**Kick-off: servo motor for rental machines**

A firm that rents out small packaging and indexing machines needs a brushless AC servo motor with built-in position feedback. Its machines are rushed, overloaded and moved weekly. Its fitters swap motors between machines and want no setting-up. We expect 5,000 a year. It is a mid-priced product: cost matters, but a breakdown on hire costs the buyer more.

**Output:** 0.31 kW at 6000 rpm; 0.5 N m continuous, 1.9 N m peak.

**Drive:** 230 V three-phase, at most 1.5 A continuous and 5 A peak. It reads 5 V signals: 2000 pulses a turn, an index and three commutation signals. Any motor must run on any drive without adjustment. Lasting overload must be signalled before the winding is harmed.

**Machine interface:** NEMA 34 face with a 73.02 mm pilot, 3 mm high, and four 5.6 mm holes on a 98.4 mm circle, bolted from behind with M5 cap screws. The shaft is 12.69 mm, 30.2 mm long, with a 3.18 mm square key.

**Shaft load:** 200 N belt pull at the shaft's end and 80 N pushing inward, for 10,000 hours at full speed.

**Room:** 160 mm behind the face; 50 mm from the axis on three sides and 70 mm on the cable side. At most 2.5 kg without leads.

**Surroundings:** air to 40 °C, coarse dirt and splashes, IP44. It sits on an aluminium plate at least 150 mm square. Insulation test at 1460 V.

**Leads:** two, 3 m long, 8 mm for power and 10 mm for feedback, with the drive's plugs. A damaged lead must be replaceable without soldering or disturbing the feedback.

Axes are level, so nothing need hold the shaft with power off.

We are a small motor maker. Casting and moulding tools must open in one direction, without side slides. Assembly is by hand at benches.

## Design

**What the belt and the drive ask**

Rated output is 0.5 N m × 628 rad/s = 314 W. At 6000 rpm a six-pole motor runs at 300 Hz, so iron loss matters as much as copper loss.

The belt sets the bearings. The front bearing's centre lies 9 mm behind the mounting face and the rear one's 84 mm, a span of 75 mm. With 200 N at the shaft's end, 39.2 mm ahead of the front bearing, the front carries 200 × 114.2/75 = 305 N and the rear 105 N.

**Enough torque in a 25 mm stack**

The rotor is 39 mm across and 25 mm long. Rated torque needs a shear of 0.5/(2π × 0.0195² × 0.025) = 8.4 kPa at its surface, which is moderate for a closed motor without a fan.

The stator has 18 slots and nine coils, each spanning three slots, or one full pole. Nine slots with a coil round each tooth would shorten the end turns, but such a coil spans two thirds of a pole and links only 0.87 of the flux. The length limit leaves room for the 16.2 mm end turns, so I take the torque.

Each coil has 84 turns, and three in series make a phase of 252. With about 0.3 mWb a pole, 4.44 × 300 × 252 × 0.0003 gives 101 V a phase, or 174 V between lines. I budget 186 V, which a 230 V drive can supply. The torque constant is about 0.5 N m/A, so peak torque takes 1.9/0.5 = 3.8 A. Rated torque with losses takes about 1.1 A, or 5.6 A/mm² in 0.5 mm wire. Phase U lies in the outermost tier and has the longest turns, so its wire is 0.53 mm to even out the resistance.

The laminations are M270-35A, 0.35 mm thick. I estimate 14 W of iron loss, against 27 W for a common 0.5 mm grade. At 355,000 sheets a year a progressive die is justified.

**Keeping the magnets on**

Six neodymium arcs are bonded to a steel core. At full speed each 9 g magnet pulls outward with 0.009 × 628² × 0.0176 = 62 N, only 0.17 MPa on its bond. A 0.3 mm aramid band holds a magnet whose bond fails: 0.17 × 19.35/0.3 = 11 MPa, where such roving bears hundreds. Running clearance over the band is 0.5 mm. The magnets are skewed 6 mm along their length, about one slot, against cogging.

**A body that lets the mounting bolts past**

The bolts lie 49.2 mm from the axis. A round body that clears their heads by 1.5 mm has a radius of 43.4 mm. Around the 76.4 mm end bores that leaves a 5.2 mm wall, with 0.6 mm on each side of an M4 thread. I choose a square of 86 mm with recessed corners: the bolts pass in the recesses and the assembly screws sit in the lobes beside them.

The section is the same all along, so the housing is a 6063-T6 extrusion. Both end seats and the stator seat are bored in one chucking, which keeps the bearings in line. Flange, rear plate and cover are A380 die castings, drafted for a straight pull; the side holes for the cables are machined.

The housing is shrunk on the stack with 0.09 mm of interference. At the ends of the tolerances 0.03 mm is left, and a 60 K rise takes away 74 × 11e-6 × 60 = 0.05 mm. A set screw in a notch of the stack therefore keys it.

The flange is 3 mm thick under its M4 heads. The housing's holes run clear for another 4 mm, so each screw stretches over 7 mm and loses less preload; what is left when hot has to be worked out.

**Which bearing to lock**

The front bearing is a 6202, locked in the flange by a lip, a selected shim and a circlip. Inward thrust then passes through the two front circlips into the bolted flange, and the shaft's growth with heat hardly shifts the pulley. The rear 6001 slides in its seat, pushed forward by a 50 N wave washer.

Locking the rear bearing would hold the encoder disc more steadily, but would send thrust through the smaller bearing and the thinner shield. The price of my choice is that 80 N of thrust overcomes the spring and moves the disc by the front bearing's float.

With belt and thrust together the front bearing's equivalent load is about 0.56 × 305 + 2 × 80 = 331 N. Against a rating near 7.8 kN that gives some 36,000 hours at 6000 rpm.

The shaft is C45. Its most stressed section is the step behind the 12.69 mm end: 200 N × 31.2 mm over 201 mm³ is 31 MPa, before the notch effect. A notch factor of 3 makes it 93 MPa; C45 bears about 250 MPa in rotating bending.

**Feedback that needs no setting by the fitter**

A complete encoder would bring its own bearings and a coupling. A disc on the motor's own shaft needs neither. A 1000-line disc read with twofold interpolation gives 2000 pulses, or 200 kHz at full speed; the read head manages 250 kHz.

A six-pole ring magnet and three Hall latches give the commutation signals. A line driver on the same board sends pulses and index out in pairs. One dowel clocks disc and ring to the hub, and flats clock hub and rotor to the keyway. We trim what is left at the bench by turning the encoder base in its slots, 8° either way, so signal U has the same timing in every motor.

**Heat and insulation**

Aramid paper lines the slots and parts the phases, and splices, leads and varnish match it, which makes this class F, 155 °C. Polyester film would be cheaper, but ends at 130 °C. A bimetal switch between the phase papers opens at 120 °C and signals the drive. I estimate end turns at 88 to 94 °C and the housing at 79 to 85 °C at full load in 40 °C air. A new front seal may add 10 K. The rear bearing has non-rubbing seals to spare the encoder that heat.

**Keeping water out**

Each end spigot carries an O-ring of 1.5 mm cord in a 1.2 mm gap, a 20% squeeze. A gasket closes the cover and each gland has a rubber insert. At the shaft there is only the front bearing's contact seal.

**Leads that can be changed**

Both leads enter through glands in the cover. Under it, phase, thermal and encoder wires end in plugs, and earth in a lug on the bare rear plate. Service loops let the cover stand 70 mm off. A new lead is fed through its gland as crimped cores, which then snap into their plugs. The earth lug is bent at a right angle and can't pass the gland, so it is crimped on afterwards. The encoder stays under its own cap.

**Order of assembly**

The stack is welded, lined, wound, laced and varnished, then the housing is shrunk on and keyed. The rotor is balanced, then magnetised. It goes into the front bearing and is secured by its circlip. The wound housing is guided over it and screwed to the flange. Rear plate, encoder, plugs and cover follow from behind.

**Check against the brief**

- Power, speed and torque: met by calculation; peak torque to be tested.
- Current: met by calculation, 1.1 A of 1.5 A and 3.8 A of 5 A; the peak leaves out saturation and is to be tested.
- Feedback signals: met in kind and number; reading under full thrust to be tested. The disc gap is set at 0.9 mm. I estimate 1.23 mm under full thrust, against the head's limit of 1.25 mm. That is too thin for an estimate: set at 0.7 mm, the gap would reach 1.03 mm. Its tolerance towards the head's lower limit of 0.5 mm must be worked out before release.
- Any motor on any drive: signal U is met through the bench trim; the spread of V and W has to be worked out against what the drive accepts.
- Overload signal: to be tested for lasting overload. With 5 K of tolerance and about 15 K more at the hot spot, the insulation sees at most 120 + 5 + 15 = 140 °C as the switch opens, 15 K under its limit. Polyester film with a 110 °C switch could reach 110 + 5 + 15 = 130 °C, all that it bears. Whether the encoder bears the heat of such an overload must be tested too. A stall at peak current heats faster than the switch follows, so the drive must cut that current in time, which the buyer has yet to confirm.
- NEMA 34 face, shaft and key: met, with a 73.02 × 3 mm pilot, four 5.6 mm holes on 98.4 mm, a 12.69 × 30.2 mm shaft and a 3.18 mm key.
- Belt, thrust and 10,000 hours: met for bearing and shaft fatigue; grease life when hot to be tested.
- Room: met for the motor, 142.5 mm of 160 mm long, 43.75 mm of 50 mm on three sides, 59.1 mm to the top of the taller gland. Missed for the leads, which rise from the glands: bent at a radius of 40 mm, the thicker one reaches 59.1 + 40 + 5 = 104 mm, past the 70 mm allowed. Elbow outlets must lay the leads down within 70 − 41.6 = 28.4 mm above the gland seats; whether a bought elbow is that low, can be screwed in beside the other and lets the crimped cores through has to be worked out. The model below still has straight glands, and its release waits for the elbows.
- Mass: about 2.1 kg estimated, to be weighed.
- 40 °C air: to be tested. The encoder may reach 80 to 86 °C, more with a new seal. Reflective read heads commonly end at 85 °C, so one rated for more must be chosen, or the encoder kept cooler. The housing is too hot to touch. It carries a hot-surface warning sign on the cable side, between label and flange, so that fitters let it cool before a swap. A new seal may also bring the end turns to 104 °C. A 110 °C switch, with 5 K of tolerance, could open at 105 °C and trip falsely; the 120 °C one stays shut up to 115 °C.
- IP44: to be tested; the shaft opening is the weak spot, and needs a lip seal if it leaks.
- 1460 V: to be tested on every motor.
- Leads and their replacement: 3 m, 8 mm and 10 mm as asked, the plugs to be checked against the drive's; replacement met with the straight glands; with elbow outlets it is open until the crimped cores are shown to pass.
- Power off: the shaft coasts, as allowed.
- Tools without slides, bench assembly: met.
- Cost: not costed; to be done before release.

design.py (build123d, millimetres) builds the pieces and their assembly, and ends with product, the parts list, where each made piece names the folder of its shop programs. Its other words: bodies: what moves as one, the first standing still; joins: how the copies of a body hold; joints: a tree, each at 0 in the pose drawn; cables: drawn only; order: each copy with the way it comes from, and how far; show: about six seconds of the product at work; stands: false if it is held, hung or bolted down; mounted: what a wall, door or bench holds; carries: the load of its use; yearly: how many are made in a year; spec: the ratings, loads, sizes and flows of such a product; drives: what moves each axis; tools: tool points with their payload; tolerances: datums, sizes and fits that matter, by piece. Part 1 of 3:

FILE: design.py
"""Brushless AC servo motor: 0.31 kW, 230 V, 6000 rpm, NEMA 34 face, optical encoder, two leads of 3 m.

Motor pieces are built with z along the shaft, toward the rear, and y up. A depth counts from the mounting face.
"""
import math

from build123d import *


# Mounting face, NEMA 34
PILOT_D, PILOT_H, PILOT_CHAMFER = 73.02, 3, 0.7
BOLT_CIRCLE, BOLT_HOLE_D = 98.4, 5.6
SHAFT_D, SHAFT_OUT = 12.69, 30.2
KEY_W, KEY_L = 3.18, 19.5  # ANSI B17.1, 1/8 inch square
KEYWAY_DEPTH, KEYWAY_L = 1.8, 23

# Outside
FLANGE_W, FLANGE_T, FLANGE_R, FLANGE_PARTING = 87.5, 8, 6, 6
AXIS_HEIGHT = FLANGE_W / 2
BODY_HALF, TOP_HALF, SIDE_HALF = 43, 28.5, 29  # half the size across the flats, and half the width of the top and side lobes
LOBE_R, RECESS_R = 4, 5
HOUSING_L, PLATE_T, PLATE_PARTING = 79.5, 7, 2
COVER_L, COVER_FOOT, COVER_SIDE_HALF, COVER_EDGE_R, FOOT_EDGE_R = 47.6, 12, 17.5, 2.5, 1.5
OPENING_D, OPENING_DEPTH, LIP_D = 28.5, 2, 26.5
LABEL_W, LABEL_L, LABEL_T, LABEL_R, LABEL_DEPTH = 39, 26, 0.2, 2.5, 72
SIGN_W, SIGN_R, SIGN_DEPTH = 25, 1.2, 42

# Castings
STOCK, EDGE_DRAFT, COVER_DRAFT, CORE_DRAFT, CAST_FILLET = 0.6, 1.5, 2, 3, 1.2
RIB_T, RIB_ROOT_R = 2.5, 0.6
LEAD_IN = 0.5

# Spigots and their O-rings
SPIGOT_SEAT_D, SPIGOT_D, SPIGOT_INSIDE_D, SPIGOT_L = 76.4, 76.35, 69.6, 5
O_RING_BORE, O_RING_CORD, O_GROOVE_W = 74, 1.5, 2

# Screws
FRONT_SCREW_X, FRONT_SCREW_Y, FRONT_SINK_D, FRONT_SINK = 24, 38.7, 8, 5
PLATE_SCREW_X, PLATE_SCREW_Y, PLATE_SINK_D, PLATE_SINK = 23.5, 38, 6, 3.3
COVER_SCREW_X, COVER_SCREW_Y, COVER_SINK_D, COVER_SINK = 36.5, 23, 7.6, 4.4
M4_CLEAR, M3_CLEAR, M4_CORE, M3_CORE = 4.5, 3.4, 3.3, 2.5
TAP_DEPTH, DRILL_DEPTH = 12.5, 15.5
FRONT_SCREW_L, FRONT_RELIEF = 16, 4  # their threads begin so deep in the housing

# Bearings: bore, outside, width, outside of the inner ring
FRONT_BEARING, REAR_BEARING = (15, 35, 11, 21.4), (12, 28, 8, 17.1)
FRONT_BEARING_AT, REAR_BEARING_AT = 3.5, 80
SEAL_D, SEAL_SINK, SEAL_T, SEAL_PRESS = 30, 0.3, 0.6, 0.12
FRONT_SEAT_D, REAR_SEAT_D = 34.995, 28.015  # K6, and G6 where the ring slides
FRONT_BOSS_D, FRONT_BOSS_END, FLANGE_FLOOR, FLANGE_RIB_TOP = 42, 19, 1, 9
BORE_CLIP_GROOVE_D, BORE_CLIP_GROOVE_W, BORE_CLIP_T = 37, 1.6, 1.5  # DIN 472
SHIM_BORE, SHIM_T = 25, 0.1  # DIN 988, between the front bearing and its circlip
SHAFT_CLIP_GROOVE_D, SHAFT_CLIP_GROOVE_W, SHAFT_CLIP_T = 14.3, 1.1, 1  # DIN 471
REAR_BOSS_D, REAR_BOSS_L, PLATE_WEB, PLATE_RIB_TOP, PLATE_BORE_D = 35, 9.5, 3.5, -2, 20
WAVE_OUT_D, WAVE_IN_D, WAVE_T, WAVE_ROOM, WAVE_PRELOAD = 27.5, 22, 0.3, 2, 0.2

# Stator: 18 slots, 6 poles
STATOR_D, STATOR_SEAT_D, STATOR_BORE, LAMINATION_T, LAMINATIONS = 74, 73.91, 40, 0.35, 71
STACK_AT, STACK_L = 37, 25
LAMINATION_PITCH = STACK_L / LAMINATIONS  # a sheet with its core plate
HOUSING_BORE, SHOULDER_D, SHOULDER_L = 75.6, 72.6, 2
SLOTS, TOOTH_W, SLOT_TOP, SLOT_BOTTOM, SLOT_OPENING, TIP_R = 18, 3.6, 21, 32.2, 2, 0.25
SLOT_CENTRE = (SLOT_BOTTOM + TOOTH_W / 2) / (1 + math.sin(math.pi / SLOTS))  # of its round bottom
SLOT_R = SLOT_BOTTOM - SLOT_CENTRE
WELD_NOTCHES, WELD_NOTCH_R = 3, 1
KEY_NOTCH_W, KEY_NOTCH_AT, KEY_NOTCH_R, STATOR_SCREW_L = 3.5, 35.7, 0.25, 6
LINER_T, LINER_CUFF, LINER_TOP, WEDGE_T, WEDGE_LEG, WEDGE_R = 0.25, 3, 21.3, 0.5, 3.8, 0.25
LINER_L = STACK_L + 2 * LINER_CUFF
COIL_SPAN = 3 * 360 / SLOTS
TIER_R = {"U": 33.2, "V": 28.3, "W": 23.4}  # the end turns lie in one tier for each phase
FIRST_COIL = {"U": 270, "V": 190, "W": 230}
TIER_T, TIER_W, TIER_EDGE_R, COIL_STRAIGHT, COIL_NECK, COIL_BEND_R = 4, 8.5, 1.2, 3.2, 4, 0.5
TIER_AT = COIL_STRAIGHT + COIL_NECK  # from the end of the stack
END_TURN = TIER_AT + COIL_BEND_R + TIER_W
PAPER_T, PAPER_W, PAPER_SWEEP = 0.25, 10, 358
PAPER_SEAMS = {"U": 210, "V": 290}  # a paper lines each of these tiers; its ends meet where it parts no coils
TAPE_IN_D, TAPE_T = 70.7, 0.25
LACING_W, LACING_T, CROSSINGS, FIRST_CROSSING = 1.5, 0.3, 9, 10
SPLICE_D, SPLICE_L, SPLICE_ANGLE, STAR_ANGLE = 3.4, 10, 150, 313
SPLICE_MOUTH_D, SPLICE_MOUTH_L, SPLICE_BARREL_D, SPLICE_DEPTH = 2, 1.5, 0.8, 4
SWITCH_L, SWITCH_W, SWITCH_T, SWITCH_RISE = 12, 6, 4, 1.5

# Rotor
CORE_D, CORE_BORE = 32, 18
POLES, MAGNET_IN_D, MAGNET_OUT_D, MAGNET_W, MAGNET_SKEW = 6, 32.04, 38.4, 14.5, 6
POLE_PAIR = 2 * 360 / POLES  # 360 electrical degrees
BAND_D = 39
SPACER_D, SPACER_T, SPACER_PLAY, FINGER_IN_D, FINGER_L, FINGER_R = 38.2, 2, 0.05, 33, 2.5, 0.25
FRONT_JOURNAL_D, REAR_JOURNAL_D, STUB_D = 15.005, 12.005, 7.99  # k5, k5 and g5
COLLAR_D, CORE_SEAT_D, NECK_D, TAIL_D = 21, 18.03, 15, 10
JOURNAL_AT, SHAFT_CHAMFER, STUB_FLAT, FLAT_L, COLLAR_FLAT = 1, 0.4, 0.5, 6, 1
CENTRE_D, CENTRE_PILOT_D, CENTRE_DEPTH = 3.2, 2, 4

# Rear plate and cover
PLATE_RIBS, EARTH_ANGLE, STUD_R, STUD_BOSS_D = (0, 50, 130, 180, 230, 310), 230, 31, 8
GASKET_T, GASKET_GAP = 0.5, 0.4
COVER_WALL, COVER_TOP_WALL = 2.5, 5

# Glands: x, thread, spot face, hexagon, cap, neck, height, cable
GLAND_DEPTH, GLAND_SEAT, GLAND_PITCH, GLAND_THREAD_L = 118.5, 41.6, 1.5, 6
FEEDBACK_GLAND = dict(x=13.5, thread=20, spot=26, af=22, cap=20, neck=2, height=17.5, cable=10)
POWER_GLAND = dict(x=-13.5, thread=16, spot=22, af=18, cap=16.6, neck=0.5, height=15, cable=8)
GLAND_HEX_H = 4
JACKET_IN = GLAND_THREAD_L + 6  # each jacket runs on past its gland, so that no core chafes on the brass

# Encoder, heights from the back of the rear plate
BASE_D, BASE_FLOOR, BASE_HOLE_D, BASE_PILOT_D, BASE_PILOT_L = 49, 2, 16, 19.8, 2
EAR_R, EAR_W, EAR_SPAN, MOULD_DRAFT = 30, 14, 16, 1
EAR_WASHER, EAR_SPRING = (9, 3.2, 0.8), (7, 3.2, 0.5)  # ISO 7093, and DIN 137 pressed flat
POST_R, POST_D, POST_ROOT_R, POST_HOLE_D, POST_ANGLES = 19.5, 5, 0.5, 1.75, (45, 135, 225, 315)
BOARD_AT, BOARD_D, BOARD_T, BOARD_HOLE_D, BOARD_SCREW_D = 5.5, 46, 1.6, 11.5, 2.4
BOARD_TOP = BOARD_AT + BOARD_T
TRACK_R, HEAD_L, HEAD_W, HEAD_H, DISC_GAP = 12.7, 4, 3.4, 1, 0.9
LATCH_SIZE, DRIVER_SIZE = (2.4, 2.9, 1), (6.4, 5, 1.2)  # SOT-23 and TSSOP-16, over their leads
DISC_D, DISC_HOLE_D, DISC_T, RING_D, RING_HOLE_D, HALL_R = 30, 21, 1, 19, 12, 8.2
# Each Hall latch stands on the axis of a coil of its own phase, so the signals come in the winding's order.
HALL_ANGLES = {"U": FIRST_COIL["U"], "V": FIRST_COIL["V"], "W": FIRST_COIL["W"] + POLE_PAIR}
# The dowel marks the disc's index and a north pole of the ring. This leads the rotor's by 120 electrical degrees,
# so each latch switches with its line voltage: U with U-V, V with V-W, W with W-U.
DOWEL_D, DOWEL_L, DOWEL_R, DOWEL_ANGLE, NOTCH_D = 2, 3, 10, 2 * POLE_PAIR + POLE_PAIR / 3, 2.1
HUB_AT = BOARD_TOP + HEAD_H + DISC_GAP
HUB_BORE, HUB_FLANGE_D, HUB_FLANGE_T, HUB_D, HUB_L, SET_SCREW_AT = 8, 24, 1.5, 15, 8.5, 5.5
DISC_SEAT_D, RING_SEAT_D = DISC_HOLE_D - 0.02, RING_D + 0.1
SET_SCREW_L, HUB_ROOM = 4, 0.8  # the hub stands off its shoulder, so that a feeler gauge sets the disc's gap
HEADER_X, HEADER_L, HEADER_W, HEADER_H, HEADER_PITCH, SOCKET_H = 18.3, 14, 5, 5.2, 2, 9  # Hirose DF11, 12 ways
SOCKET_WAYS = [((0.5 - row) * HEADER_PITCH, (2.5 - column) * HEADER_PITCH) for column in range(6) for row in range(2)]
PIN_D, PIN_TAIL, PIN_HOLE_D, CRIMP_DEPTH = 0.6, 2.5, 0.85, 3
CAP_D, CAP_WALL, CAP_SKIRT_AT, CAP_TOP, CAP_DOME_D, CAP_DOME_TOP = 52.7, 1.5, 5, 14, 21, 20.5
CAP_SHOULDER_D, CAP_SHOULDER_H = 29, 1.2  # room for the hub's dowel when thrust takes up the rotor's end float

# Terminals under the cover
# Panel connectors in the rear plate, Mini-Fit Jr and Micro-Fit; heights of the shroud's floor and rim from the plate's back
PHASE_CONNECTOR = dict(angle=270, ways=3, pitch=4.2, floor=7, rim=16.5, plug=10, contact=1.6)
THERMAL_CONNECTOR = dict(angle=90, ways=2, pitch=3, floor=4, rim=10.5, plug=7, contact=1)
CONNECTOR_R, CONNECTOR_FOOT, CONNECTOR_CRIMP, CONNECTOR_PLAY, WINDOW_R, WINDOW_DEPTH = 29.8, 6.5, 3, 0.1, 2, 5
CAVITY_WALL, SHROUD_WALL, ARM_T, ARM_W, ARM_GAP, BARB = 0.4, 0.7, 0.7, 2.6, 0.7, 0.5
LANCE_L, LANCE_W, LANCE_T, LANCE_OUT = 3, 0.6, 0.15, 0.35
LUG_D, LUG_T, LUG_REACH, LUG_BARREL_D, LUG_H = 8, 0.8, 7, 3.8, 10
EARTH_WASHER = (9, 4.3, 0.5)  # DIN 137, pressed flat

FEEDBACK_LEAD = [
    (-14, 97, 139), (-12, 57, 148), (-2, 17, 143), (22, -12, 125), (52, -22, 99), (81, -18, 71),
    (108, 0, 46), (127, 31, 29), (131, 70, 21), (122, 109, 23), (102, 141, 39), (76, 157, 65),
    (50, 148, 96), (33, 118, 118), (22, 80, 133), (21, 39, 139), (36, 2, 129), (67, -14, 108),
    (101, -14, 82), (128, 3, 55), (134, 39, 36), (116, 77, 34), (90, 109, 43), (65, 133, 67),
    (51, 134, 106), (51, 116, 144), (57, 80, 164), (61, 38, 164), (65, 0, 148), (74, -26, 117),
    (88, -31, 82), (102, -18, 49), (111, 13, 29), (109, 51, 24), (99, 88, 27), (84, 121, 38),
    (63, 142, 62), (39, 145, 92), (25, 126, 123), (21, 94, 145), (17, 56, 155), (19, 18, 150),
    (33, -13, 131), (58, -28, 105), (81, -29, 73), (94, -10, 41), (102, 23, 21), (108, 62, 13),
    (108, 100, 20), (99, 132, 43), (85, 150, 75), (68, 151, 109), (52, 134, 140), (44, 102, 161),
    (45, 64, 165), (50, 26, 158), (56, -9, 141), (67, -33, 113), (84, -41, 79), (105, -29, 48),
    (118, -2, 25), (123, 34, 10), (120, 72, 5), (109, 109, 13), (91, 136, 34), (67, 152, 60),
    (41, 157, 90), (20, 144, 121), (8, 116, 147), (7, 79, 162), (14, 40, 169), (25, 2, 163),
    (41, -27, 142), (58, -41, 108), (75, -42, 67), (82, -40, 42),
]
POWER_LEAD = [
    (6, 99, 137), (-1, 62, 152), (6, 22, 147), (28, -5, 127), (59, -16, 102), (85, -11, 77),
    (103, 9, 53), (111, 43, 40), (111, 79, 43), (99, 111, 56), (78, 132, 78), (57, 141, 108),
    (39, 132, 139), (28, 102, 157), (25, 65, 160), (32, 29, 152), (48, -1, 135), (73, -18, 114),
    (103, -20, 90), (130, -8, 65), (144, 19, 43), (139, 55, 33), (120, 88, 36), (96, 115, 49),
    (71, 130, 74), (52, 122, 109), (40, 97, 139), (36, 61, 156), (41, 21, 160), (53, -16, 148),
    (74, -36, 119), (100, -35, 87), (122, -18, 56), (130, 11, 28), (127, 50, 15), (117, 90, 22),
    (101, 120, 46), (78, 140, 74), (53, 148, 106), (27, 132, 134), (12, 96, 148), (7, 56, 157),
    (15, 15, 158), (39, -12, 139), (65, -23, 109), (92, -17, 77), (112, 9, 51), (118, 45, 31),
    (110, 86, 26), (94, 121, 41), (77, 147, 70), (61, 155, 105), (46, 145, 140), (37, 117, 167),
    (33, 81, 181), (32, 41, 182), (37, 4, 170), (49, -26, 146), (68, -42, 116), (91, -41, 86),
    (110, -22, 60), (122, 11, 46), (124, 49, 42), (118, 86, 45), (105, 120, 55), (85, 141, 79),
    (64, 131, 113), (47, 105, 141), (31, 76, 167), (15, 40, 179), (14, 1, 165), (29, -25, 136),
    (51, -34, 102), (56, -34, 94), (69, -32, 71),
]
FRONT_TIE = Plane((62, -29, 108), x_dir=(0.54, -0.61, 0.58), z_dir=(0.58, -0.22, -0.78))
FRONT_TIE_RADII = (21, 20, 17.5, 18, 16.5, 17.5, 17.5, 19.5, 19.5, 19, 19, 21, 20.5, 20, 20.5, 21.5)
REAR_TIE = Plane((74, 143, 70), x_dir=(0.3, 0.93, -0.19), z_dir=(-0.57, 0.34, 0.75))
REAR_TIE_RADII = (19, 19.5, 19.5, 19.5, 18.5, 18.5, 18.5, 18.5, 18, 17.5, 18.5, 17.5, 18.5, 18, 19, 17.5)
MARKER_WALL, SLEEVE_WALL = 0.3, 0.7
FEEDBACK_SLEEVE_END, POWER_SLEEVE_END = (90, -37, 14), (81, -30, 53)
FEEDBACK_PLUG = Plane((86, -24, 13.5), x_dir=(-0.76, 0.33, -0.56), z_dir=(0.1, 0.91, 0.4))
POWER_PLUG = Plane((103.5, -52.5, 26), x_dir=(-0.48, -0.83, 0.27), z_dir=(0.56, -0.53, -0.64))
FEEDBACK_PITCH, FEEDBACK_COLUMNS, POWER_PITCH, POWER_WAYS = 4.2, 7, 6.35, 4  # Mini-Fit Jr and Universal Mate-N-Lok
CAVITY_DEPTH = 6
TIE_W, TIE_T = 4.8, 1.2

# Depths that follow from the sizes
PLATE_AT = FLANGE_T + HOUSING_L
PLATE_BACK = PLATE_AT + PLATE_T
COVER_AT = PLATE_BACK + GASKET_GAP
FRONT_BEARING_END = FRONT_BEARING_AT + FRONT_BEARING[2]
REAR_BEARING_END = REAR_BEARING_AT + REAR_BEARING[2]
REAR_SEAT_FLOOR = REAR_BEARING_END + WAVE_ROOM - PLATE_AT
STACK_MIDDLE, STACK_END = STACK_AT + STACK_L / 2, STACK_AT + STACK_L
WINDING_END = STACK_END + END_TURN
CORE_AT, CORE_L = STACK_AT, STACK_L
STUB_AT = PLATE_BACK + HUB_AT
SHAFT_END = STUB_AT + HUB_L
BOLT_X = BOLT_CIRCLE / math.sqrt(8)
KEY_FLOOR = SHAFT_D / 2 - KEYWAY_DEPTH
SHAFT_STEPS = [  # diameter, from, to
    (SHAFT_D, -SHAFT_OUT, JOURNAL_AT),
    (FRONT_JOURNAL_D, JOURNAL_AT, FRONT_BEARING_END),
    (COLLAR_D, FRONT_BEARING_END, CORE_AT),
    (CORE_SEAT_D, CORE_AT, CORE_AT + CORE_L),
    (NECK_D, CORE_AT + CORE_L, REAR_BEARING_AT),
    (REAR_JOURNAL_D, REAR_BEARING_AT, REAR_BEARING_END + 1),
    (TAIL_D, REAR_BEARING_END + 1, STUB_AT - HUB_ROOM),
    (STUB_D, STUB_AT - HUB_ROOM, SHAFT_END),
]
ON_BASE = (Align.CENTER, Align.CENTER, Align.MIN)
UNDER_TOP = (Align.CENTER, Align.CENTER, Align.MAX)


def slope(angle):
    return math.tan(math.radians(angle))


def polar(r, angle):
    return r * math.cos(math.radians(angle)), r * math.sin(math.radians(angle))


def corners(x, y):
    return [(x, y), (-x, y), (-x, -y), (x, -y)]


def half_section(points, rounded=(), radius=CAST_FILLET):
    """A section to revolve, from (r, z) points; those whose numbers are in rounded get the radius."""
    with BuildSketch(Plane.XZ) as section:
        Polygon(*points, align=None)
        if rounded:
            fillet([section.vertices().sort_by_distance((*points[k], 0))[0] for k in rounded], radius)
    return section.sketch


def cross_points(side, top, bottom, lobe_x, lobe_y):
    """The corners of the body's section: a square with its four corners recessed."""
    right = [(lobe_x, -bottom), (lobe_x, -lobe_y), (side, -lobe_y), (side, lobe_y), (lobe_x, lobe_y), (lobe_x, top)]
    return right + [(-x, y) for x, y in reversed(right)]


BODY_POINTS = cross_points(BODY_HALF, BODY_HALF, BODY_HALF, TOP_HALF, SIDE_HALF)
RECESS_CORNERS = (1, 4, 7, 10)


def cross_section(points, lobe_r=LOBE_R, recess_r=RECESS_R):
    with BuildSketch() as section:
        Polygon(*points, align=None)
        for k, point in enumerate(points):
            fillet(section.vertices().sort_by_distance((*point, 0))[0], recess_r if k in RECESS_CORNERS else lobe_r)
    return section.sketch


def drafted(section, height, angle):
    """Prisms from a level section, upward or downward, that narrow by the draft."""
    solids = []
    for face in section.faces():
        prism = Solid.extrude(face, (0, 0, height))
        walls = [wall for wall in prism.faces() if abs(wall.normal_at().Z) < 0.5]
        solids.append(prism.draft(walls, Plane(face.center(), z_dir=(0, 0, height)), angle))
    return solids


def drafted_cross(side, top, bottom, lobe_x, lobe_y, start, end, lobe_r, recess_r):
    """A length of the cover, outside or inside: the section, given at the rim, drafted and rounded."""
    lean = start * slope(COVER_DRAFT)
    points = cross_points(side - lean, top - lean, bottom - lean, lobe_x - lean, lobe_y - lean)
    with BuildPart() as body:
        with BuildSketch(Plane.XY.offset(start), mode=Mode.PRIVATE) as section:
            Polygon(*points, align=None)
        add(drafted(section.sketch, end - start, COVER_DRAFT))
        for k, point in enumerate(points):
            upright = body.edges().filter_by(lambda e: abs((e % 0).Z) > 0.9)
            fillet(upright.sort_by_distance((*point, start))[0], recess_r if k in RECESS_CORNERS else lobe_r)
    return body.part


def cored_pockets(inner_r, outer_r, ribs, z, floor, bosses=()):
    """The cored pockets of an end shield, between its ribs and bosses."""
    with BuildSketch(Plane.XY.offset(z)) as pockets:
        Circle(outer_r)
        Circle(inner_r, mode=Mode.SUBTRACT)
        for angle in ribs:
            Rectangle(outer_r + 1, RIB_T, rotation=angle, align=(Align.MIN, Align.CENTER), mode=Mode.SUBTRACT)
        for angle in bosses:
            with Locations(polar(STUD_R + 2, angle)):
                SlotCenterToCenter(4, STUD_BOSS_D, rotation=angle, mode=Mode.SUBTRACT)
        fillet(pockets.vertices(), 2)
    cores = drafted(pockets.sketch, floor - z, CORE_DRAFT)
    return [core.fillet(CAST_FILLET, core.faces().sort_by(Axis.Z, reverse=floor > z)[0].edges()) for core in cores]


def arc_slot(r, angle, sweep, width):
    with BuildSketch() as slot:
        with BuildLine(mode=Mode.PRIVATE):
            arc = CenterArc((0, 0), r, angle - sweep / 2, sweep)
        SlotArc(arc, width)
    return slot.sketch


def tapped_hole(d, core_d):
    """The section of a blind hole, tapped from z = 0 upward."""
    point = DRILL_DEPTH + core_d / 2 * slope(20)
    return half_section([(0, 0), (d / 2, 0), (d / 2, TAP_DEPTH), (core_d / 2, TAP_DEPTH), (core_d / 2, DRILL_DEPTH), (0, point)])


def spigot_points(face, way):
    """The turned outline of a spigot with its O-ring groove, from the face outward."""
    r, land = SPIGOT_D / 2, (SPIGOT_L - O_GROOVE_W) / 2
    steps = [(r, 0), (r, land), (O_RING_BORE / 2, land), (O_RING_BORE / 2, land + O_GROOVE_W), (r, land + O_GROOVE_W), (r, SPIGOT_L - LEAD_IN), (r - LEAD_IN, SPIGOT_L)]
    return [(radius, face + way * z) for radius, z in steps]


def flange_casting():
    """The flange as it leaves the die, with stock on its fitting faces."""
    pilot, spigot, tip, top = PILOT_D / 2 + STOCK, SPIGOT_D / 2 + STOCK, FLANGE_T + SPIGOT_L + STOCK, FRONT_BOSS_END + STOCK
    inside, boss, seat, lip = SPIGOT_INSIDE_D / 2, FRONT_BOSS_D / 2, FRONT_SEAT_D / 2 - 0.3, LIP_D / 2 - STOCK
    lean = slope(CORE_DRAFT)
    rib_inner, rib_outer, waist = boss + (top - FLANGE_RIB_TOP) * lean, inside - (tip - FLANGE_RIB_TOP) * lean, FRONT_BEARING_AT - STOCK
    with BuildPart() as casting:
        with BuildSketch(Plane.XY.offset(FLANGE_PARTING), mode=Mode.PRIVATE) as outline:
            RectangleRounded(FLANGE_W, FLANGE_W, FLANGE_R)
        add(drafted(outline.sketch, FLANGE_T + STOCK - FLANGE_PARTING, EDGE_DRAFT))
        add(drafted(outline.sketch, -FLANGE_PARTING - STOCK, EDGE_DRAFT))
        revolve(half_section([(0, -PILOT_H), (pilot - 0.2, -PILOT_H), (pilot, -STOCK), (pilot + 2, -STOCK), (pilot + 2, 0), (0, 0)], [2], RIB_ROOT_R), Axis.Z)
        root = [(0, FLANGE_T), (spigot + 2, FLANGE_T), (spigot + 2, FLANGE_T + STOCK), (spigot + 0.1, FLANGE_T + STOCK)]
        revolve(half_section([*root, (spigot - 0.1, tip), (inside, tip), (rib_outer, FLANGE_RIB_TOP), (rib_inner, FLANGE_RIB_TOP), (boss, top), (0, top)], [3, 6, 7], RIB_ROOT_R), Axis.Z)
        add(cored_pockets(rib_inner + RIB_ROOT_R + 0.1, rib_outer - RIB_ROOT_R - 0.1, range(0, 360, 60), FLANGE_RIB_TOP, FLANGE_FLOOR), mode=Mode.SUBTRACT)
        revolve(half_section([(0, -PILOT_H), (lip + 0.9, -PILOT_H), (lip, waist), (seat - 0.8, waist), (seat, top), (0, top)], [3], 0.8), Axis.Z, mode=Mode.SUBTRACT)
    return casting.part


FLANGE_FRONT_CUT = [(PILOT_D / 2 - PILOT_CHAMFER, -PILOT_H), (PILOT_D / 2, PILOT_CHAMFER - PILOT_H), (PILOT_D / 2, 0)]
FLANGE_OPENING = [(OPENING_D / 2 + LEAD_IN, -PILOT_H), (OPENING_D / 2, LEAD_IN - PILOT_H), (OPENING_D / 2, OPENING_DEPTH), (LIP_D / 2, OPENING_DEPTH)]
FLANGE_SEAT = [(FRONT_SEAT_D / 2 + LEAD_IN, FRONT_BOSS_END), (FRONT_SEAT_D / 2, FRONT_BOSS_END - LEAD_IN), (FRONT_SEAT_D / 2, FRONT_BEARING_AT), (LIP_D / 2, FRONT_BEARING_AT)]


def make_front_flange():
    far, tip = FLANGE_W, FLANGE_T + SPIGOT_L
    with BuildPart() as flange:
        add(flange_casting())
        # mounting face and pilot, NEMA 34
        revolve(half_section([*FLANGE_FRONT_CUT, (far, 0), (far, -PILOT_H)]), Axis.Z, mode=Mode.SUBTRACT)
        # back face, spigot and the end of the boss
        back = [(far, FLANGE_T), *spigot_points(FLANGE_T, 1), (FRONT_BOSS_D / 2 + 3, tip), (FRONT_BOSS_D / 2 + 3, FRONT_BOSS_END), (0, FRONT_BOSS_END), (0, far), (far, far)]
        revolve(half_section(back), Axis.Z, mode=Mode.SUBTRACT)
        # opening, bearing seat and circlip groove
        revolve(half_section([(0, -PILOT_H), *FLANGE_OPENING, *reversed(FLANGE_SEAT), (0, FRONT_BOSS_END)]), Axis.Z, mode=Mode.SUBTRACT)
        with Locations((0, 0, FRONT_BEARING_END)):
            Cylinder(BORE_CLIP_GROOVE_D / 2, BORE_CLIP_GROOVE_W, align=ON_BASE, mode=Mode.SUBTRACT)
        with Locations(*corners(BOLT_X, BOLT_X)):
            Hole(BOLT_HOLE_D / 2)
        with Locations(Rot(180, 0, 0)), Locations(*corners(FRONT_SCREW_X, FRONT_SCREW_Y)):
            CounterBoreHole(M4_CLEAR / 2, FRONT_SINK_D / 2, FRONT_SINK)
    return flange.part


def housing_bore(at_front):
    """The bore from one end to the stator's shoulder, as (r, z)."""
    seat, clear, shoulder, step = SPIGOT_SEAT_D / 2, HOUSING_BORE / 2, STACK_AT - FLANGE_T, SPIGOT_L + 1
    end = [(seat + 0.4, 0), (seat, 1), (seat, step), (clear, step + 1)]
    if at_front:
        return [*end, (clear, shoulder - SHOULDER_L - 1.5), (SHOULDER_D / 2, shoulder - SHOULDER_L), (SHOULDER_D / 2, shoulder)]
    seat_end = shoulder + STACK_L + 1
    return [*[(r, HOUSING_L - z) for r, z in end], (clear, seat_end + 2), (STATOR_SEAT_D / 2, seat_end), (STATOR_SEAT_D / 2, shoulder)]


def make_housing():
    m4, m3 = revolve(tapped_hole(4, M4_CORE), Axis.Z), revolve(tapped_hole(3, M3_CORE), Axis.Z)
    relief = revolve(half_section([(0, 0), (M4_CLEAR / 2, 0), (M4_CLEAR / 2, FRONT_RELIEF), (0, FRONT_RELIEF + M4_CLEAR / 2 * slope(20))]), Axis.Z)
    with BuildPart() as housing:
        extrude(cross_section(BODY_POINTS), amount=HOUSING_L)
        revolve(half_section([(0, 0), *housing_bore(True), *reversed(housing_bore(False)), (0, HOUSING_L)]), Axis.Z, mode=Mode.SUBTRACT)
        # the front screws run free through flange and relief, so they have the length to stretch and keep their preload
        with Locations(*corners(FRONT_SCREW_X, FRONT_SCREW_Y)):
            add(relief, mode=Mode.SUBTRACT)
            with Locations((0, 0, FRONT_RELIEF)):
                add(m4, mode=Mode.SUBTRACT)
        with Locations(Pos(0, 0, HOUSING_L) * Rot(180, 0, 0)):
            with Locations(*corners(COVER_SCREW_X, COVER_SCREW_Y)):
                add(m4, mode=Mode.SUBTRACT)
            with Locations(*corners(PLATE_SCREW_X, PLATE_SCREW_Y)):
                add(m3, mode=Mode.SUBTRACT)
        # tapped hole in the underside for the screw that keys the stator
        with Locations(Plane((0, 0, STACK_MIDDLE - FLANGE_T), z_dir=(0, -1, 0))):
            Cylinder(3 / 2, BODY_HALF, align=ON_BASE, mode=Mode.SUBTRACT)
    return housing.part


def plate_casting():
    """The rear plate as it leaves the die, with stock on its fitting faces."""
    spigot, tip, top, floor = SPIGOT_D / 2 + STOCK, -SPIGOT_L - STOCK, -REAR_BOSS_L - STOCK, PLATE_T - PLATE_WEB
    inside, boss, seat, bore = SPIGOT_INSIDE_D / 2, REAR_BOSS_D / 2, REAR_SEAT_D / 2 - 0.3, PLATE_BORE_D / 2 - STOCK
    lean, back = slope(CORE_DRAFT), PLATE_T + STOCK
    rib_inner, rib_outer, waist = boss + (PLATE_RIB_TOP - top) * lean, inside - (PLATE_RIB_TOP - tip) * lean, REAR_SEAT_FLOOR - STOCK
    with BuildPart() as casting:
        outline = Pos(0, 0, PLATE_PARTING) * cross_section(BODY_POINTS)
        add(drafted(outline, back - PLATE_PARTING, EDGE_DRAFT))
        add(drafted(outline, -PLATE_PARTING - STOCK, EDGE_DRAFT))
        root = [(0, 0), (spigot + 2, 0), (spigot + 2, -STOCK), (spigot + 0.1, -STOCK)]
        revolve(half_section([*root, (spigot - 0.1, tip), (inside, tip), (rib_outer, PLATE_RIB_TOP), (rib_inner, PLATE_RIB_TOP), (boss, top), (0, top)], [3, 6, 7], RIB_ROOT_R), Axis.Z)
        add(cored_pockets(rib_inner + RIB_ROOT_R + 0.1, rib_outer - RIB_ROOT_R - 0.1, PLATE_RIBS, PLATE_RIB_TOP, floor, bosses=(0, 180, EARTH_ANGLE)), mode=Mode.SUBTRACT)
        revolve(half_section([(0, top), (seat, top), (seat - 0.65, waist), (bore - 0.1, waist), (bore + 0.3, back), (0, back)], [2], 0.8), Axis.Z, mode=Mode.SUBTRACT)
    return casting.part


PLATE_SEAT = [(REAR_SEAT_D / 2 + LEAD_IN, -REAR_BOSS_L), (REAR_SEAT_D / 2, LEAD_IN - REAR_BOSS_L), (REAR_SEAT_D / 2, REAR_SEAT_FLOOR), (PLATE_BORE_D / 2, REAR_SEAT_FLOOR), (PLATE_BORE_D / 2, PLATE_T)]


def window_size(connector):
    """Length and width of a connector's panel cut-out."""
    pitch = connector["pitch"]
    return connector["ways"] * pitch + 2 * (ARM_GAP + ARM_T + CONNECTOR_PLAY), pitch + 2 * (CAVITY_WALL + SHROUD_WALL + CONNECTOR_PLAY)


def make_rear_plate():
    far, clear = FLANGE_W, REAR_BOSS_D / 2 + 3
    with BuildPart() as plate:
        add(plate_casting())
        # front face, spigot and the end of the boss
        front = [(far, 0), *spigot_points(0, -1), (clear, -SPIGOT_L), (clear, -REAR_BOSS_L), (0, -REAR_BOSS_L), (0, -far), (far, -far)]
        revolve(half_section(front), Axis.Z, mode=Mode.SUBTRACT)
        split(bisect_by=Plane.XY.offset(PLATE_T), keep=Keep.BOTTOM)
        revolve(half_section([(0, -REAR_BOSS_L), *PLATE_SEAT, (0, PLATE_T)]), Axis.Z, mode=Mode.SUBTRACT)
        with Locations((0, 0, PLATE_T)):
            with Locations(*corners(PLATE_SCREW_X, PLATE_SCREW_Y)):
                CounterBoreHole(M3_CLEAR / 2, PLATE_SINK_D / 2, PLATE_SINK)
            with Locations(*corners(COVER_SCREW_X, COVER_SCREW_Y)):
                Hole(M4_CLEAR / 2)
            # tapped holes for the encoder and for the earth screw
            with PolarLocations(STUD_R, 2):
                Hole(3 / 2)
            with Locations(polar(STUD_R, EARTH_ANGLE)):
                Hole(4 / 2)
        # cut-outs for the connectors of the winding and of the thermal switch
        with BuildSketch(Plane.XY.offset(PLATE_T)):
            for connector in (PHASE_CONNECTOR, THERMAL_CONNECTOR):
                with Locations(polar(CONNECTOR_R, connector["angle"])):
                    RectangleRounded(*window_size(connector), WINDOW_R)
        extrude(amount=-WINDOW_DEPTH, mode=Mode.SUBTRACT)
    return plate.part


COVER_INSIDE = (BODY_HALF - COVER_WALL, BODY_HALF - COVER_TOP_WALL, BODY_HALF - COVER_WALL, TOP_HALF - COVER_WALL, COVER_SIDE_HALF - COVER_WALL)
COVER_INSIDE_R = (LOBE_R - COVER_WALL, RECESS_R + COVER_WALL)


def cover_casting():
    """The cover as it leaves the die, with stock on its rim."""
    outside = (BODY_HALF, BODY_HALF, BODY_HALF, TOP_HALF)
    with BuildPart() as casting:
        add(drafted_cross(*outside, SIDE_HALF, -STOCK, COVER_FOOT, LOBE_R, RECESS_R))
        fillet(casting.edges().group_by(Axis.Z)[-1], FOOT_EDGE_R)
        add(drafted_cross(*outside, COVER_SIDE_HALF, COVER_FOOT - FOOT_EDGE_R - 1, COVER_L, LOBE_R, RECESS_R))
        fillet(casting.edges().group_by(Axis.Z)[-1], COVER_EDGE_R)
        add(drafted_cross(*COVER_INSIDE, -STOCK, COVER_L - COVER_WALL, *COVER_INSIDE_R), mode=Mode.SUBTRACT)
        floor = casting.faces().filter_by(Plane.XY).sort_by(Axis.Z)[-2]
        fillet(floor.edges(), CAST_FILLET)
        # the screw holes are cored, and drilled to size afterwards
        sink, hole, seat = COVER_SINK_D / 2 - 0.3, M4_CLEAR / 2 - 0.2, COVER_FOOT - COVER_SINK + STOCK
        pin = half_section([(0, -STOCK), (hole - 0.3, -STOCK), (hole, seat), (sink - 0.2, seat), (sink, COVER_FOOT), (0, COVER_FOOT)], [3], 0.6)
        pin = revolve(pin, Axis.Z, mode=Mode.PRIVATE)
        with Locations(*corners(COVER_SCREW_X, COVER_SCREW_Y)):
            add(pin, mode=Mode.SUBTRACT)
    return casting.part


def make_cover():
    with BuildPart() as cover:
        add(cover_casting())
        split(bisect_by=Plane.XY, keep=Keep.TOP)
        with Locations((0, 0, COVER_FOOT)), Locations(*corners(COVER_SCREW_X, COVER_SCREW_Y)):
            CounterBoreHole(M4_CLEAR / 2, COVER_SINK_D / 2, COVER_SINK)
        # spot faces and tapped holes for the glands, M20 x 1.5 and M16 x 1.5
        for gland in (FEEDBACK_GLAND, POWER_GLAND):
            with Locations(Plane((gland["x"], GLAND_SEAT, GLAND_DEPTH - COVER_AT), z_dir=(0, 1, 0))):
                Cylinder(gland["spot"] / 2, COVER_TOP_WALL, align=ON_BASE, mode=Mode.SUBTRACT)
                Cylinder(gland["thread"] / 2, GLAND_THREAD_L, align=UNDER_TOP, mode=Mode.SUBTRACT)
    return cover.part


GASKET_INSIDE = cross_points(*(size - more for size, more in zip(COVER_INSIDE, (0.7, 0, 0.7, 0.7, 0))))


def make_gasket():
    with BuildPart() as gasket:
        with BuildSketch():
            add(cross_section(BODY_POINTS))
            add(cross_section(GASKET_INSIDE, *COVER_INSIDE_R), mode=Mode.SUBTRACT)
            with Locations(*corners(COVER_SCREW_X, COVER_SCREW_Y)):
                Circle(M4_CLEAR / 2, mode=Mode.SUBTRACT)
        extrude(amount=GASKET_T)
    return gasket.part


def make_label():
    with BuildPart() as label:
        with BuildSketch():
            RectangleRounded(LABEL_W, LABEL_L, LABEL_R)
        extrude(amount=LABEL_T)
    return label.part


def make_warning_sign():
    """A triangle that points to the flange; z = 0 is its glued face."""
    with BuildPart() as sign:
        with BuildSketch() as triangle:
            Polygon((-SIGN_W / 2, 0), (SIGN_W / 2, 0), (0, SIGN_W * math.sqrt(3) / 2), align=None)
            fillet(triangle.vertices(), SIGN_R)
        extrude(amount=LABEL_T)
    return sign.part


def slot_half_width(x, inset=0):
    """Half the width of a slot at a distance from the axis: its flanks are those of parallel teeth."""
    return x * slope(180 / SLOTS) - (TOOTH_W / 2 + inset) / math.cos(math.pi / SLOTS)


def slot_corners(top, bottom, inset):
    return [(x, way * slot_half_width(x, inset)) for x, way in ((bottom, 1), (top, 1), (top, -1), (bottom, -1))]


def slot_section(top, inset=0):
    points = slot_corners(top, SLOT_CENTRE - (SLOT_R - inset) * math.sin(math.pi / SLOTS), inset)
    with BuildSketch() as slot:
        with BuildLine():
            Polyline(*points)
            ThreePointArc(points[-1], (SLOT_BOTTOM - inset, 0), points[0])
        make_face()
    return slot.sketch


def make_lamination():
    """The strip comes insulated on both faces with a weldable core plate, class C-5."""
    with BuildSketch() as slot:
        add(slot_section(SLOT_TOP))
        with Locations((SLOT_TOP, 0)):
            Rectangle(SLOT_TOP - STATOR_BORE / 2 + 1, SLOT_OPENING, align=(Align.MAX, Align.CENTER))
        fillet(slot.vertices().group_by(Axis.X)[1], TIP_R)
    with BuildPart() as lamination:
        with BuildSketch():
            Circle(STATOR_D / 2)
            Circle(STATOR_BORE / 2, mode=Mode.SUBTRACT)
            with PolarLocations(0, SLOTS):
                add(slot.sketch, mode=Mode.SUBTRACT)
            # the stack's weld beads lie in these notches
            with PolarLocations(STATOR_D / 2, WELD_NOTCHES, 90):
                Circle(WELD_NOTCH_R, mode=Mode.SUBTRACT)
            # a set screw stands in this one: the shrink fit slackens as the housing warms
            with Locations((0, -KEY_NOTCH_AT)):
                RectangleRounded(KEY_NOTCH_W, KEY_NOTCH_W, KEY_NOTCH_R, align=(Align.CENTER, Align.MAX), mode=Mode.SUBTRACT)
        extrude(amount=LAMINATION_T)
    return lamination.part


def make_slot_liner():
    with BuildPart() as liner:
        with BuildSketch():
            add(slot_section(LINER_TOP))
            add(slot_section(SLOT_TOP, LINER_T), mode=Mode.SUBTRACT)
        extrude(amount=LINER_L)
    return liner.part


def make_slot_wedge():
    """A channel that shuts the slot's mouth; its legs lap the liner's from inside."""
    with BuildPart() as wedge:
        with BuildSketch() as section:
            Polygon(*slot_corners(SLOT_TOP, SLOT_TOP + WEDGE_LEG, LINER_T), align=None)
            Polygon(*slot_corners(SLOT_TOP + WEDGE_T, SLOT_BOTTOM, LINER_T + WEDGE_T), align=None, mode=Mode.SUBTRACT)
            fillet(section.vertices().group_by(Axis.X)[1], WEDGE_R)
            fillet(section.vertices().group_by(Axis.X)[0], WEDGE_R + WEDGE_T)
        extrude(amount=LINER_L)
    return wedge.part


def make_coil(phase):
    r, reach, inset = TIER_R[phase], COIL_BEND_R + TIER_W / 2, LINER_T + WEDGE_T
    arc, straight = COIL_SPAN / 2 - math.degrees(reach / r), STACK_L / 2 + COIL_STRAIGHT
    with BuildSketch() as neck:
        Polygon(*slot_corners(SLOT_TOP + WEDGE_T, SLOT_BOTTOM - LINER_T - 0.4, inset), align=None)
        fillet(neck.vertices().group_by(Axis.X)[-1], SLOT_R - inset - 0.3)
        fillet(neck.vertices().group_by(Axis.X)[0], 0.4)
    with BuildSketch() as in_slot:
        add(neck.sketch)
        add(slot_section(SLOT_TOP + WEDGE_LEG, LINER_T))
    to_slot, bundle = Rot(0, 0, COIL_SPAN / 2), RectangleRounded(TIER_T, TIER_W, TIER_EDGE_R)
    # the bend from the leg into the crown stays in the round of its tier
    bend = []
    for tilt in (0, 30, 60, 90):
        across, up = polar(reach, tilt)
        bend.append(Rot(0, 0, arc + math.degrees(across / r)) * Pos(r, 0, STACK_L / 2 + TIER_AT + up) * Rot(tilt, 0, 0) * bundle)
    with BuildPart() as coil:
        extrude(to_slot * in_slot.sketch, amount=STACK_L / 2)
        extrude(Pos(0, 0, STACK_L / 2) * to_slot * neck.sketch, amount=COIL_STRAIGHT)
        loft([Pos(0, 0, straight) * to_slot * neck.sketch, bend[0]], ruled=True)
        loft(bend)
        revolve(bend[-1], -Axis.Z, arc)
        mirror(about=Plane.XZ)
        mirror(about=Plane.XY)
    return coil.part


def paper_radius(phase):
    return TIER_R[phase] - TIER_T / 2 - PAPER_T


def make_phase_paper(phase):
    """It parts the end turns of this phase from those of the next tier inward."""
    with BuildPart() as paper:
        with BuildSketch(Plane.XZ), Locations((paper_radius(phase), 0)):
            Rectangle(PAPER_T, PAPER_W, align=(Align.MIN, Align.MIN))
        revolve(axis=Axis.Z, revolution_arc=PAPER_SWEEP)
    return paper.part


def ring(outside, inside, height):
    with BuildPart() as part:
        with BuildSketch():
            Circle(outside / 2)
            Circle(inside / 2, mode=Mode.SUBTRACT)
        extrude(amount=height)
    return part.part


def make_end_turn_tape():
    return ring(TAPE_IN_D + 2 * TAPE_T, TAPE_IN_D, PAPER_W)


def make_lacing_loop(top, corner_r):
    """One turn of cord round all three tiers, over a tooth; z = 0 is the end of the stack."""
    inner, outer = TIER_R["W"] - TIER_T / 2, TAPE_IN_D / 2 + TAPE_T
    with BuildPart() as loop:
        with BuildSketch(Plane.XZ), Locations(((inner + outer) / 2, (LINER_CUFF + top) / 2)):
            RectangleRounded(outer - inner + 2 * LACING_T, top - LINER_CUFF + 2 * LACING_T, corner_r + LACING_T)
            RectangleRounded(outer - inner, top - LINER_CUFF, corner_r, mode=Mode.SUBTRACT)
        extrude(amount=LACING_W / 2, both=True)
    return loop.part


def make_lacing():
    """A loop wherever two coils cross, and the run from loop to loop."""
    loop, run = make_lacing_loop(TIER_AT + PAPER_W, 0.1), TAPE_IN_D + 2 * TAPE_T + LACING_T / 2
    with BuildPart() as lacing:
        with Locations((0, 0, LINER_CUFF + 1)):
            add(ring(run + 2 * LACING_T, run, LACING_W))
        with PolarLocations(0, CROSSINGS):
            add(loop)
    return lacing.part

def make_splice_tie():
    """A loop round the end turns, hitched round each of the three phase splices."""
    hitches = [(r, END_TURN + LACING_T + SPLICE_D / 2) for r in TIER_R.values()]
    with BuildPart() as tie:
        add(make_lacing_loop(END_TURN + SPLICE_D, SPLICE_D / 2))
        for d, mode in ((SPLICE_D + 2 * LACING_T, Mode.ADD), (SPLICE_D, Mode.SUBTRACT)):
            with BuildSketch(Plane.XZ), Locations(*hitches):
                Circle(d / 2)
            extrude(amount=LACING_W / 2, both=True, mode=mode)
    return tie.part


def make_thermal_switch():
    with BuildPart() as switch:
        Box(SWITCH_T, SWITCH_L, SWITCH_W, align=(Align.MIN, Align.CENTER, Align.MIN))
        fillet(switch.edges().filter_by(Axis.Y), 1)
    return switch.part


def shaft_outline(steps, edge=SHAFT_CHAMFER):
    """The turned outline as (r, z): each step is chamfered where it stands over its neighbour."""
    points = []
    for k, (d, start, end) in enumerate(steps):
        before = steps[k - 1][0] if k else 0
        after = steps[k + 1][0] if k + 1 < len(steps) else 0
        points += [(d / 2 - edge, start), (d / 2, start + edge)] if before < d else [(d / 2, start)]
        points += [(d / 2, end - edge), (d / 2 - edge, end)] if after < d else [(d / 2, end)]
    return points


def centre_hole(face, way):
    cone = (CENTRE_D - CENTRE_PILOT_D) / 2 / slope(30)
    points = [(CENTRE_D / 2, 0), (CENTRE_PILOT_D / 2, cone), (CENTRE_PILOT_D / 2, CENTRE_DEPTH), (0, CENTRE_DEPTH + CENTRE_PILOT_D / 2 * slope(31))]
    return [(r, face + way * z) for r, z in points]


def make_shaft():
    with BuildPart() as shaft:
        revolve(half_section([*reversed(centre_hole(-SHAFT_OUT, 1)), *shaft_outline(SHAFT_STEPS), *centre_hole(SHAFT_END, -1)]), Axis.Z)
        with BuildSketch(Plane.XY.offset(FRONT_BEARING_AT - SHAFT_CLIP_GROOVE_W)):
            Circle(COLLAR_D / 2)
            Circle(SHAFT_CLIP_GROOVE_D / 2, mode=Mode.SUBTRACT)
        extrude(amount=SHAFT_CLIP_GROOVE_W, mode=Mode.SUBTRACT)
        with BuildSketch(Plane((0, KEY_FLOOR, -SHAFT_OUT), x_dir=(0, 0, 1), z_dir=(0, 1, 0))):
            SlotOverall(2 * KEYWAY_L, KEY_W)
        extrude(amount=KEY_W, mode=Mode.SUBTRACT)
        # flats in line with the keyway, which clock the magnet spacer and the encoder's hub
        with Locations((0, COLLAR_D / 2 - COLLAR_FLAT, CORE_AT)):
            Box(COLLAR_D, COLLAR_D, SPACER_T, align=(Align.CENTER, Align.MIN, Align.MAX), mode=Mode.SUBTRACT)
        with Locations((0, STUB_D / 2 - STUB_FLAT, SHAFT_END)):
            Box(STUB_D, STUB_D, FLAT_L, align=(Align.CENTER, Align.MIN, Align.MAX), mode=Mode.SUBTRACT)
    return shaft.part


def make_key():
    with BuildPart() as key:
        Box(KEY_W, KEY_W, KEY_L, align=(Align.CENTER, Align.MIN, Align.MIN))
        chamfer(key.edges().filter_by(Axis.Z), 0.15)
    return key.part


CORE_OUTSIDE = [(CORE_D / 2 - 0.3, CORE_L), (CORE_D / 2, CORE_L - 0.3), (CORE_D / 2, 0)]
CORE_INSIDE = [(CORE_BORE / 2 + LEAD_IN, 0), (CORE_BORE / 2, LEAD_IN), (CORE_BORE / 2, CORE_L - 0.3), (CORE_BORE / 2 + 0.3, CORE_L)]


def make_rotor_core():
    with BuildPart() as core:
        revolve(half_section(CORE_OUTSIDE + CORE_INSIDE), Axis.Z)
    return core.part


def make_magnet():
    """An arc segment, skewed by one slot against cogging."""
    left, right = (-MAGNET_W - MAGNET_SKEW) / 2, (MAGNET_W - MAGNET_SKEW) / 2
    with BuildPart() as magnet:
        add(ring(MAGNET_OUT_D, MAGNET_IN_D, STACK_L))
        with BuildSketch(Plane.YZ):
            Polygon((left, 0), (right, 0), (right + MAGNET_SKEW, STACK_L), (left + MAGNET_SKEW, STACK_L), align=None)
        extrude(amount=MAGNET_OUT_D, mode=Mode.INTERSECT)
    return magnet.part


def make_magnet_spacer():
    """Its flat clocks it on the shaft's collar, and its six fingers space the magnets; their ends lie on z = 0."""
    pocket = MAGNET_W + MAGNET_SKEW * FINGER_L / STACK_L + 2 * SPACER_PLAY
    with BuildSketch() as gap:
        with Locations((0, (-MAGNET_W - MAGNET_SKEW) / 2 - SPACER_PLAY)):
            Rectangle(SPACER_D, pocket, align=(Align.MIN, Align.MIN))
    with BuildPart() as spacer:
        with BuildSketch():
            Circle(SPACER_D / 2)
            Circle(COLLAR_D / 2 + SPACER_PLAY, mode=Mode.SUBTRACT)
            with Locations((0, COLLAR_D / 2 - COLLAR_FLAT + SPACER_PLAY)):
                Rectangle(COLLAR_D / 2, 2 * COLLAR_FLAT, align=(Align.CENTER, Align.MIN))
        extrude(amount=-SPACER_T)
        with BuildSketch() as fingers:
            Circle(SPACER_D / 2)
            Circle(FINGER_IN_D / 2, mode=Mode.SUBTRACT)
            with PolarLocations(0, POLES):
                add(gap.sketch, mode=Mode.SUBTRACT)
            fillet(fingers.vertices(), FINGER_R)
        extrude(amount=FINGER_L)
    return spacer.part


def make_rotor_band():
    return ring(BAND_D, MAGNET_OUT_D, STACK_L)


def ball_track(size, play=0):
    """The room that the balls sweep."""
    bore, outside, width, _ = size
    with BuildPart() as track, Locations((0, 0, width / 2)):
        Torus((bore + outside) / 4, 0.15 * (outside - bore) + play)
    return track.part


def make_inner_ring(size):
    bore, _, width, shoulder = size
    with BuildPart() as inner:
        add(ring(shoulder, bore, width))
        chamfer(inner.edges().filter_by(GeomType.CIRCLE).group_by(SortBy.RADIUS)[0], 0.3)
        add(ball_track(size, 0.03), mode=Mode.SUBTRACT)
    return inner.part


def make_outer_ring(size, sealed=False):
    """The outer ring with its balls."""
    _, outside, width, shoulder = size
    with BuildPart() as outer:
        add(ring(outside, shoulder + 0.5, width))
        chamfer(outer.edges().filter_by(GeomType.CIRCLE).group_by(SortBy.RADIUS)[-1], 0.3)
        add(ball_track(size))
        if sealed:
            Cylinder(SEAL_D / 2, SEAL_SINK + SEAL_T, align=ON_BASE, mode=Mode.SUBTRACT)
    return outer.part


def make_bearing_seal():
    return ring(SEAL_D, FRONT_BEARING[3] - 2 * SEAL_PRESS, SEAL_T)


def make_bearing_shim():
    return ring(FRONT_BEARING[1], SHIM_BORE, SHIM_T)


def make_bore_circlip():
    """DIN 472, 35 x 1.5, as it sits in its groove."""
    r = BORE_CLIP_GROOVE_D / 2
    with BuildPart() as clip:
        with BuildSketch():
            Circle(r)
            with Locations((0.6, 0)):
                Circle(r - 2.8, mode=Mode.SUBTRACT)
            with Locations(polar(r - 3, 20), polar(r - 3, -20)):
                Circle(2.5)
                Circle(1, mode=Mode.SUBTRACT)
            Rectangle(r + 1, 5.6, align=(Align.MIN, Align.CENTER), mode=Mode.SUBTRACT)
        extrude(amount=BORE_CLIP_T)
    return clip.part


def make_shaft_circlip():
    """DIN 471, 15 x 1, as it sits in its groove."""
    r = SHAFT_CLIP_GROOVE_D / 2
    with BuildPart() as clip:
        with BuildSketch():
            with Locations((-0.4, 0)):
                Circle(r + 1.8)
            with Locations(polar(r + 1.9, 18), polar(r + 1.9, -18)):
                Circle(1.7)
                Circle(0.85, mode=Mode.SUBTRACT)
            Circle(r, mode=Mode.SUBTRACT)
            Rectangle(r + 4, 2, align=(Align.MIN, Align.CENTER), mode=Mode.SUBTRACT)
        extrude(amount=SHAFT_CLIP_T)
    return clip.part


def make_wave_washer():
    rise = WAVE_ROOM + WAVE_PRELOAD - WAVE_T
    rims = [Edge.make_spline([Vector(*polar(d / 2, a), rise * (1 + math.cos(math.radians(3 * a))) / 2) for a in range(0, 360, 10)], periodic=True) for d in (WAVE_IN_D, WAVE_OUT_D)]
    with BuildPart() as washer:
        add(Solid.extrude(Face.make_surface_from_curves(*rims), (0, 0, WAVE_T)))
    return washer.part


def make_o_ring():
    with BuildPart() as o_ring:
        Torus((O_RING_BORE + O_RING_CORD) / 2, O_RING_CORD / 2)
    return o_ring.part


def post_roots(part, z):
    circles = part.edges().filter_by_position(Axis.Z, z - 0.01, z + 0.01).filter_by(GeomType.CIRCLE)
    return circles.filter_by(lambda edge: abs(edge.radius - POST_D / 2) < 0.3)


def make_encoder_base():
    """A dish with a pilot below, four posts for the board, and two slotted ears by which it is turned to the winding."""
    lean, rim, room = slope(MOULD_DRAFT), BASE_D / 2, BOARD_D / 2 + 0.1
    with BuildPart() as base:
        dish = [(BASE_HOLE_D / 2 + 0.1, -BASE_PILOT_L), (BASE_PILOT_D / 2 - 0.3, -BASE_PILOT_L), (BASE_PILOT_D / 2, 0.3 - BASE_PILOT_L), (BASE_PILOT_D / 2, 0), (rim + BOARD_TOP * lean, 0), (rim, BOARD_TOP), (room + 0.1, BOARD_TOP), (room, BASE_FLOOR), (BASE_HOLE_D / 2 + 0.1, BASE_FLOOR), (BASE_HOLE_D / 2, 0)]
        revolve(half_section(dish, [7], 0.5), Axis.Z)
        for angle in (0, 180):
            with BuildSketch():
                add(arc_slot(EAR_R, angle, EAR_SPAN, EAR_W))
                add(arc_slot(STUD_R, angle, EAR_SPAN, M3_CLEAR), mode=Mode.SUBTRACT)
            extrude(amount=BASE_FLOOR)
        with Locations(*[polar(POST_R, angle) for angle in POST_ANGLES]):
            Cone(POST_D / 2, POST_D / 2 - BOARD_AT * lean, BOARD_AT, align=ON_BASE)
            Hole(POST_HOLE_D / 2)
        fillet(post_roots(base, BASE_FLOOR), POST_ROOT_R)
    return base.part


def make_encoder_washer():
    return ring(*EAR_WASHER)


def make_encoder_spring_washer():
    return ring(*EAR_SPRING)


def make_encoder_board():
    with BuildPart() as board:
        with BuildSketch():
            Circle(BOARD_D / 2)
            Circle(BOARD_HOLE_D / 2, mode=Mode.SUBTRACT)
            with Locations(*[polar(POST_R, angle) for angle in POST_ANGLES]):
                Circle(BOARD_SCREW_D / 2, mode=Mode.SUBTRACT)
            with Locations((HEADER_X, 0)), Locations(*SOCKET_WAYS):
                Circle(PIN_HOLE_D / 2, mode=Mode.SUBTRACT)
        extrude(amount=BOARD_T)
    return board.part


def make_read_head():
    with BuildPart() as head:
        Box(HEAD_L, HEAD_W, HEAD_H, align=ON_BASE)
    return head.part


def make_hall_latch():
    with BuildPart() as latch:
        Box(*LATCH_SIZE, align=ON_BASE)
    return latch.part


def make_line_driver():
    with BuildPart() as driver:
        Box(*DRIVER_SIZE, align=ON_BASE)
    return driver.part


HUB_OUTSIDE = [(HUB_D / 2 - 0.3, HUB_L), (HUB_D / 2, HUB_L - 0.3), (HUB_D / 2, DISC_T + HUB_FLANGE_T), (HUB_FLANGE_D / 2, DISC_T + HUB_FLANGE_T), (HUB_FLANGE_D / 2, DISC_T), (DISC_SEAT_D / 2, DISC_T), (DISC_SEAT_D / 2, 0.3), (DISC_SEAT_D / 2 - 0.15, 0)]
HUB_INSIDE = [(RING_SEAT_D / 2 + 0.15, 0), (RING_SEAT_D / 2, 0.3), (RING_SEAT_D / 2, DISC_T), (HUB_BORE / 2 + 0.3, DISC_T), (HUB_BORE / 2, DISC_T + 0.3), (HUB_BORE / 2, HUB_L)]
DOWEL_AT = polar(DOWEL_R, DOWEL_ANGLE)


def make_encoder_hub():
    """Its rim centres the disc outside and the ring inside; one dowel in the rim clocks both."""
    with BuildPart() as hub:
        revolve(half_section(HUB_OUTSIDE + HUB_INSIDE), Axis.Z)
        with Locations(Plane((0, 0, SET_SCREW_AT), z_dir=(0, 1, 0))):
            Cylinder(3 / 2, HUB_D, align=ON_BASE, mode=Mode.SUBTRACT)
        with Locations(DOWEL_AT):
            Hole(DOWEL_D / 2)
    return hub.part


def make_hub_dowel():
    """ISO 2338."""
    with BuildPart() as dowel:
        Cylinder(DOWEL_D / 2, DOWEL_L, align=ON_BASE)
        chamfer(dowel.edges().filter_by(GeomType.CIRCLE), 0.2)
    return dowel.part


def notched_ring(outside, inside):
    with BuildPart() as part:
        add(ring(outside, inside, DISC_T))
        with Locations(DOWEL_AT):
            Hole(NOTCH_D / 2)
    return part.part


def make_code_disc():
    return notched_ring(DISC_D, DISC_HOLE_D)


def make_commutation_ring():
    return notched_ring(RING_D, RING_HOLE_D)


def make_header():
    with BuildPart() as header:
        Box(HEADER_W, HEADER_L, HEADER_H, align=ON_BASE)
        with Locations((0, 0, 1.5)):
            Box(HEADER_W - 1, HEADER_L - 1.4, HEADER_H, align=ON_BASE, mode=Mode.SUBTRACT)
            with Locations((HEADER_W / 2, 0)):
                Box(1, 3, HEADER_H, align=ON_BASE, mode=Mode.SUBTRACT)  # key slot
        with Locations(*SOCKET_WAYS):
            Hole(PIN_D / 2)
    return header.part
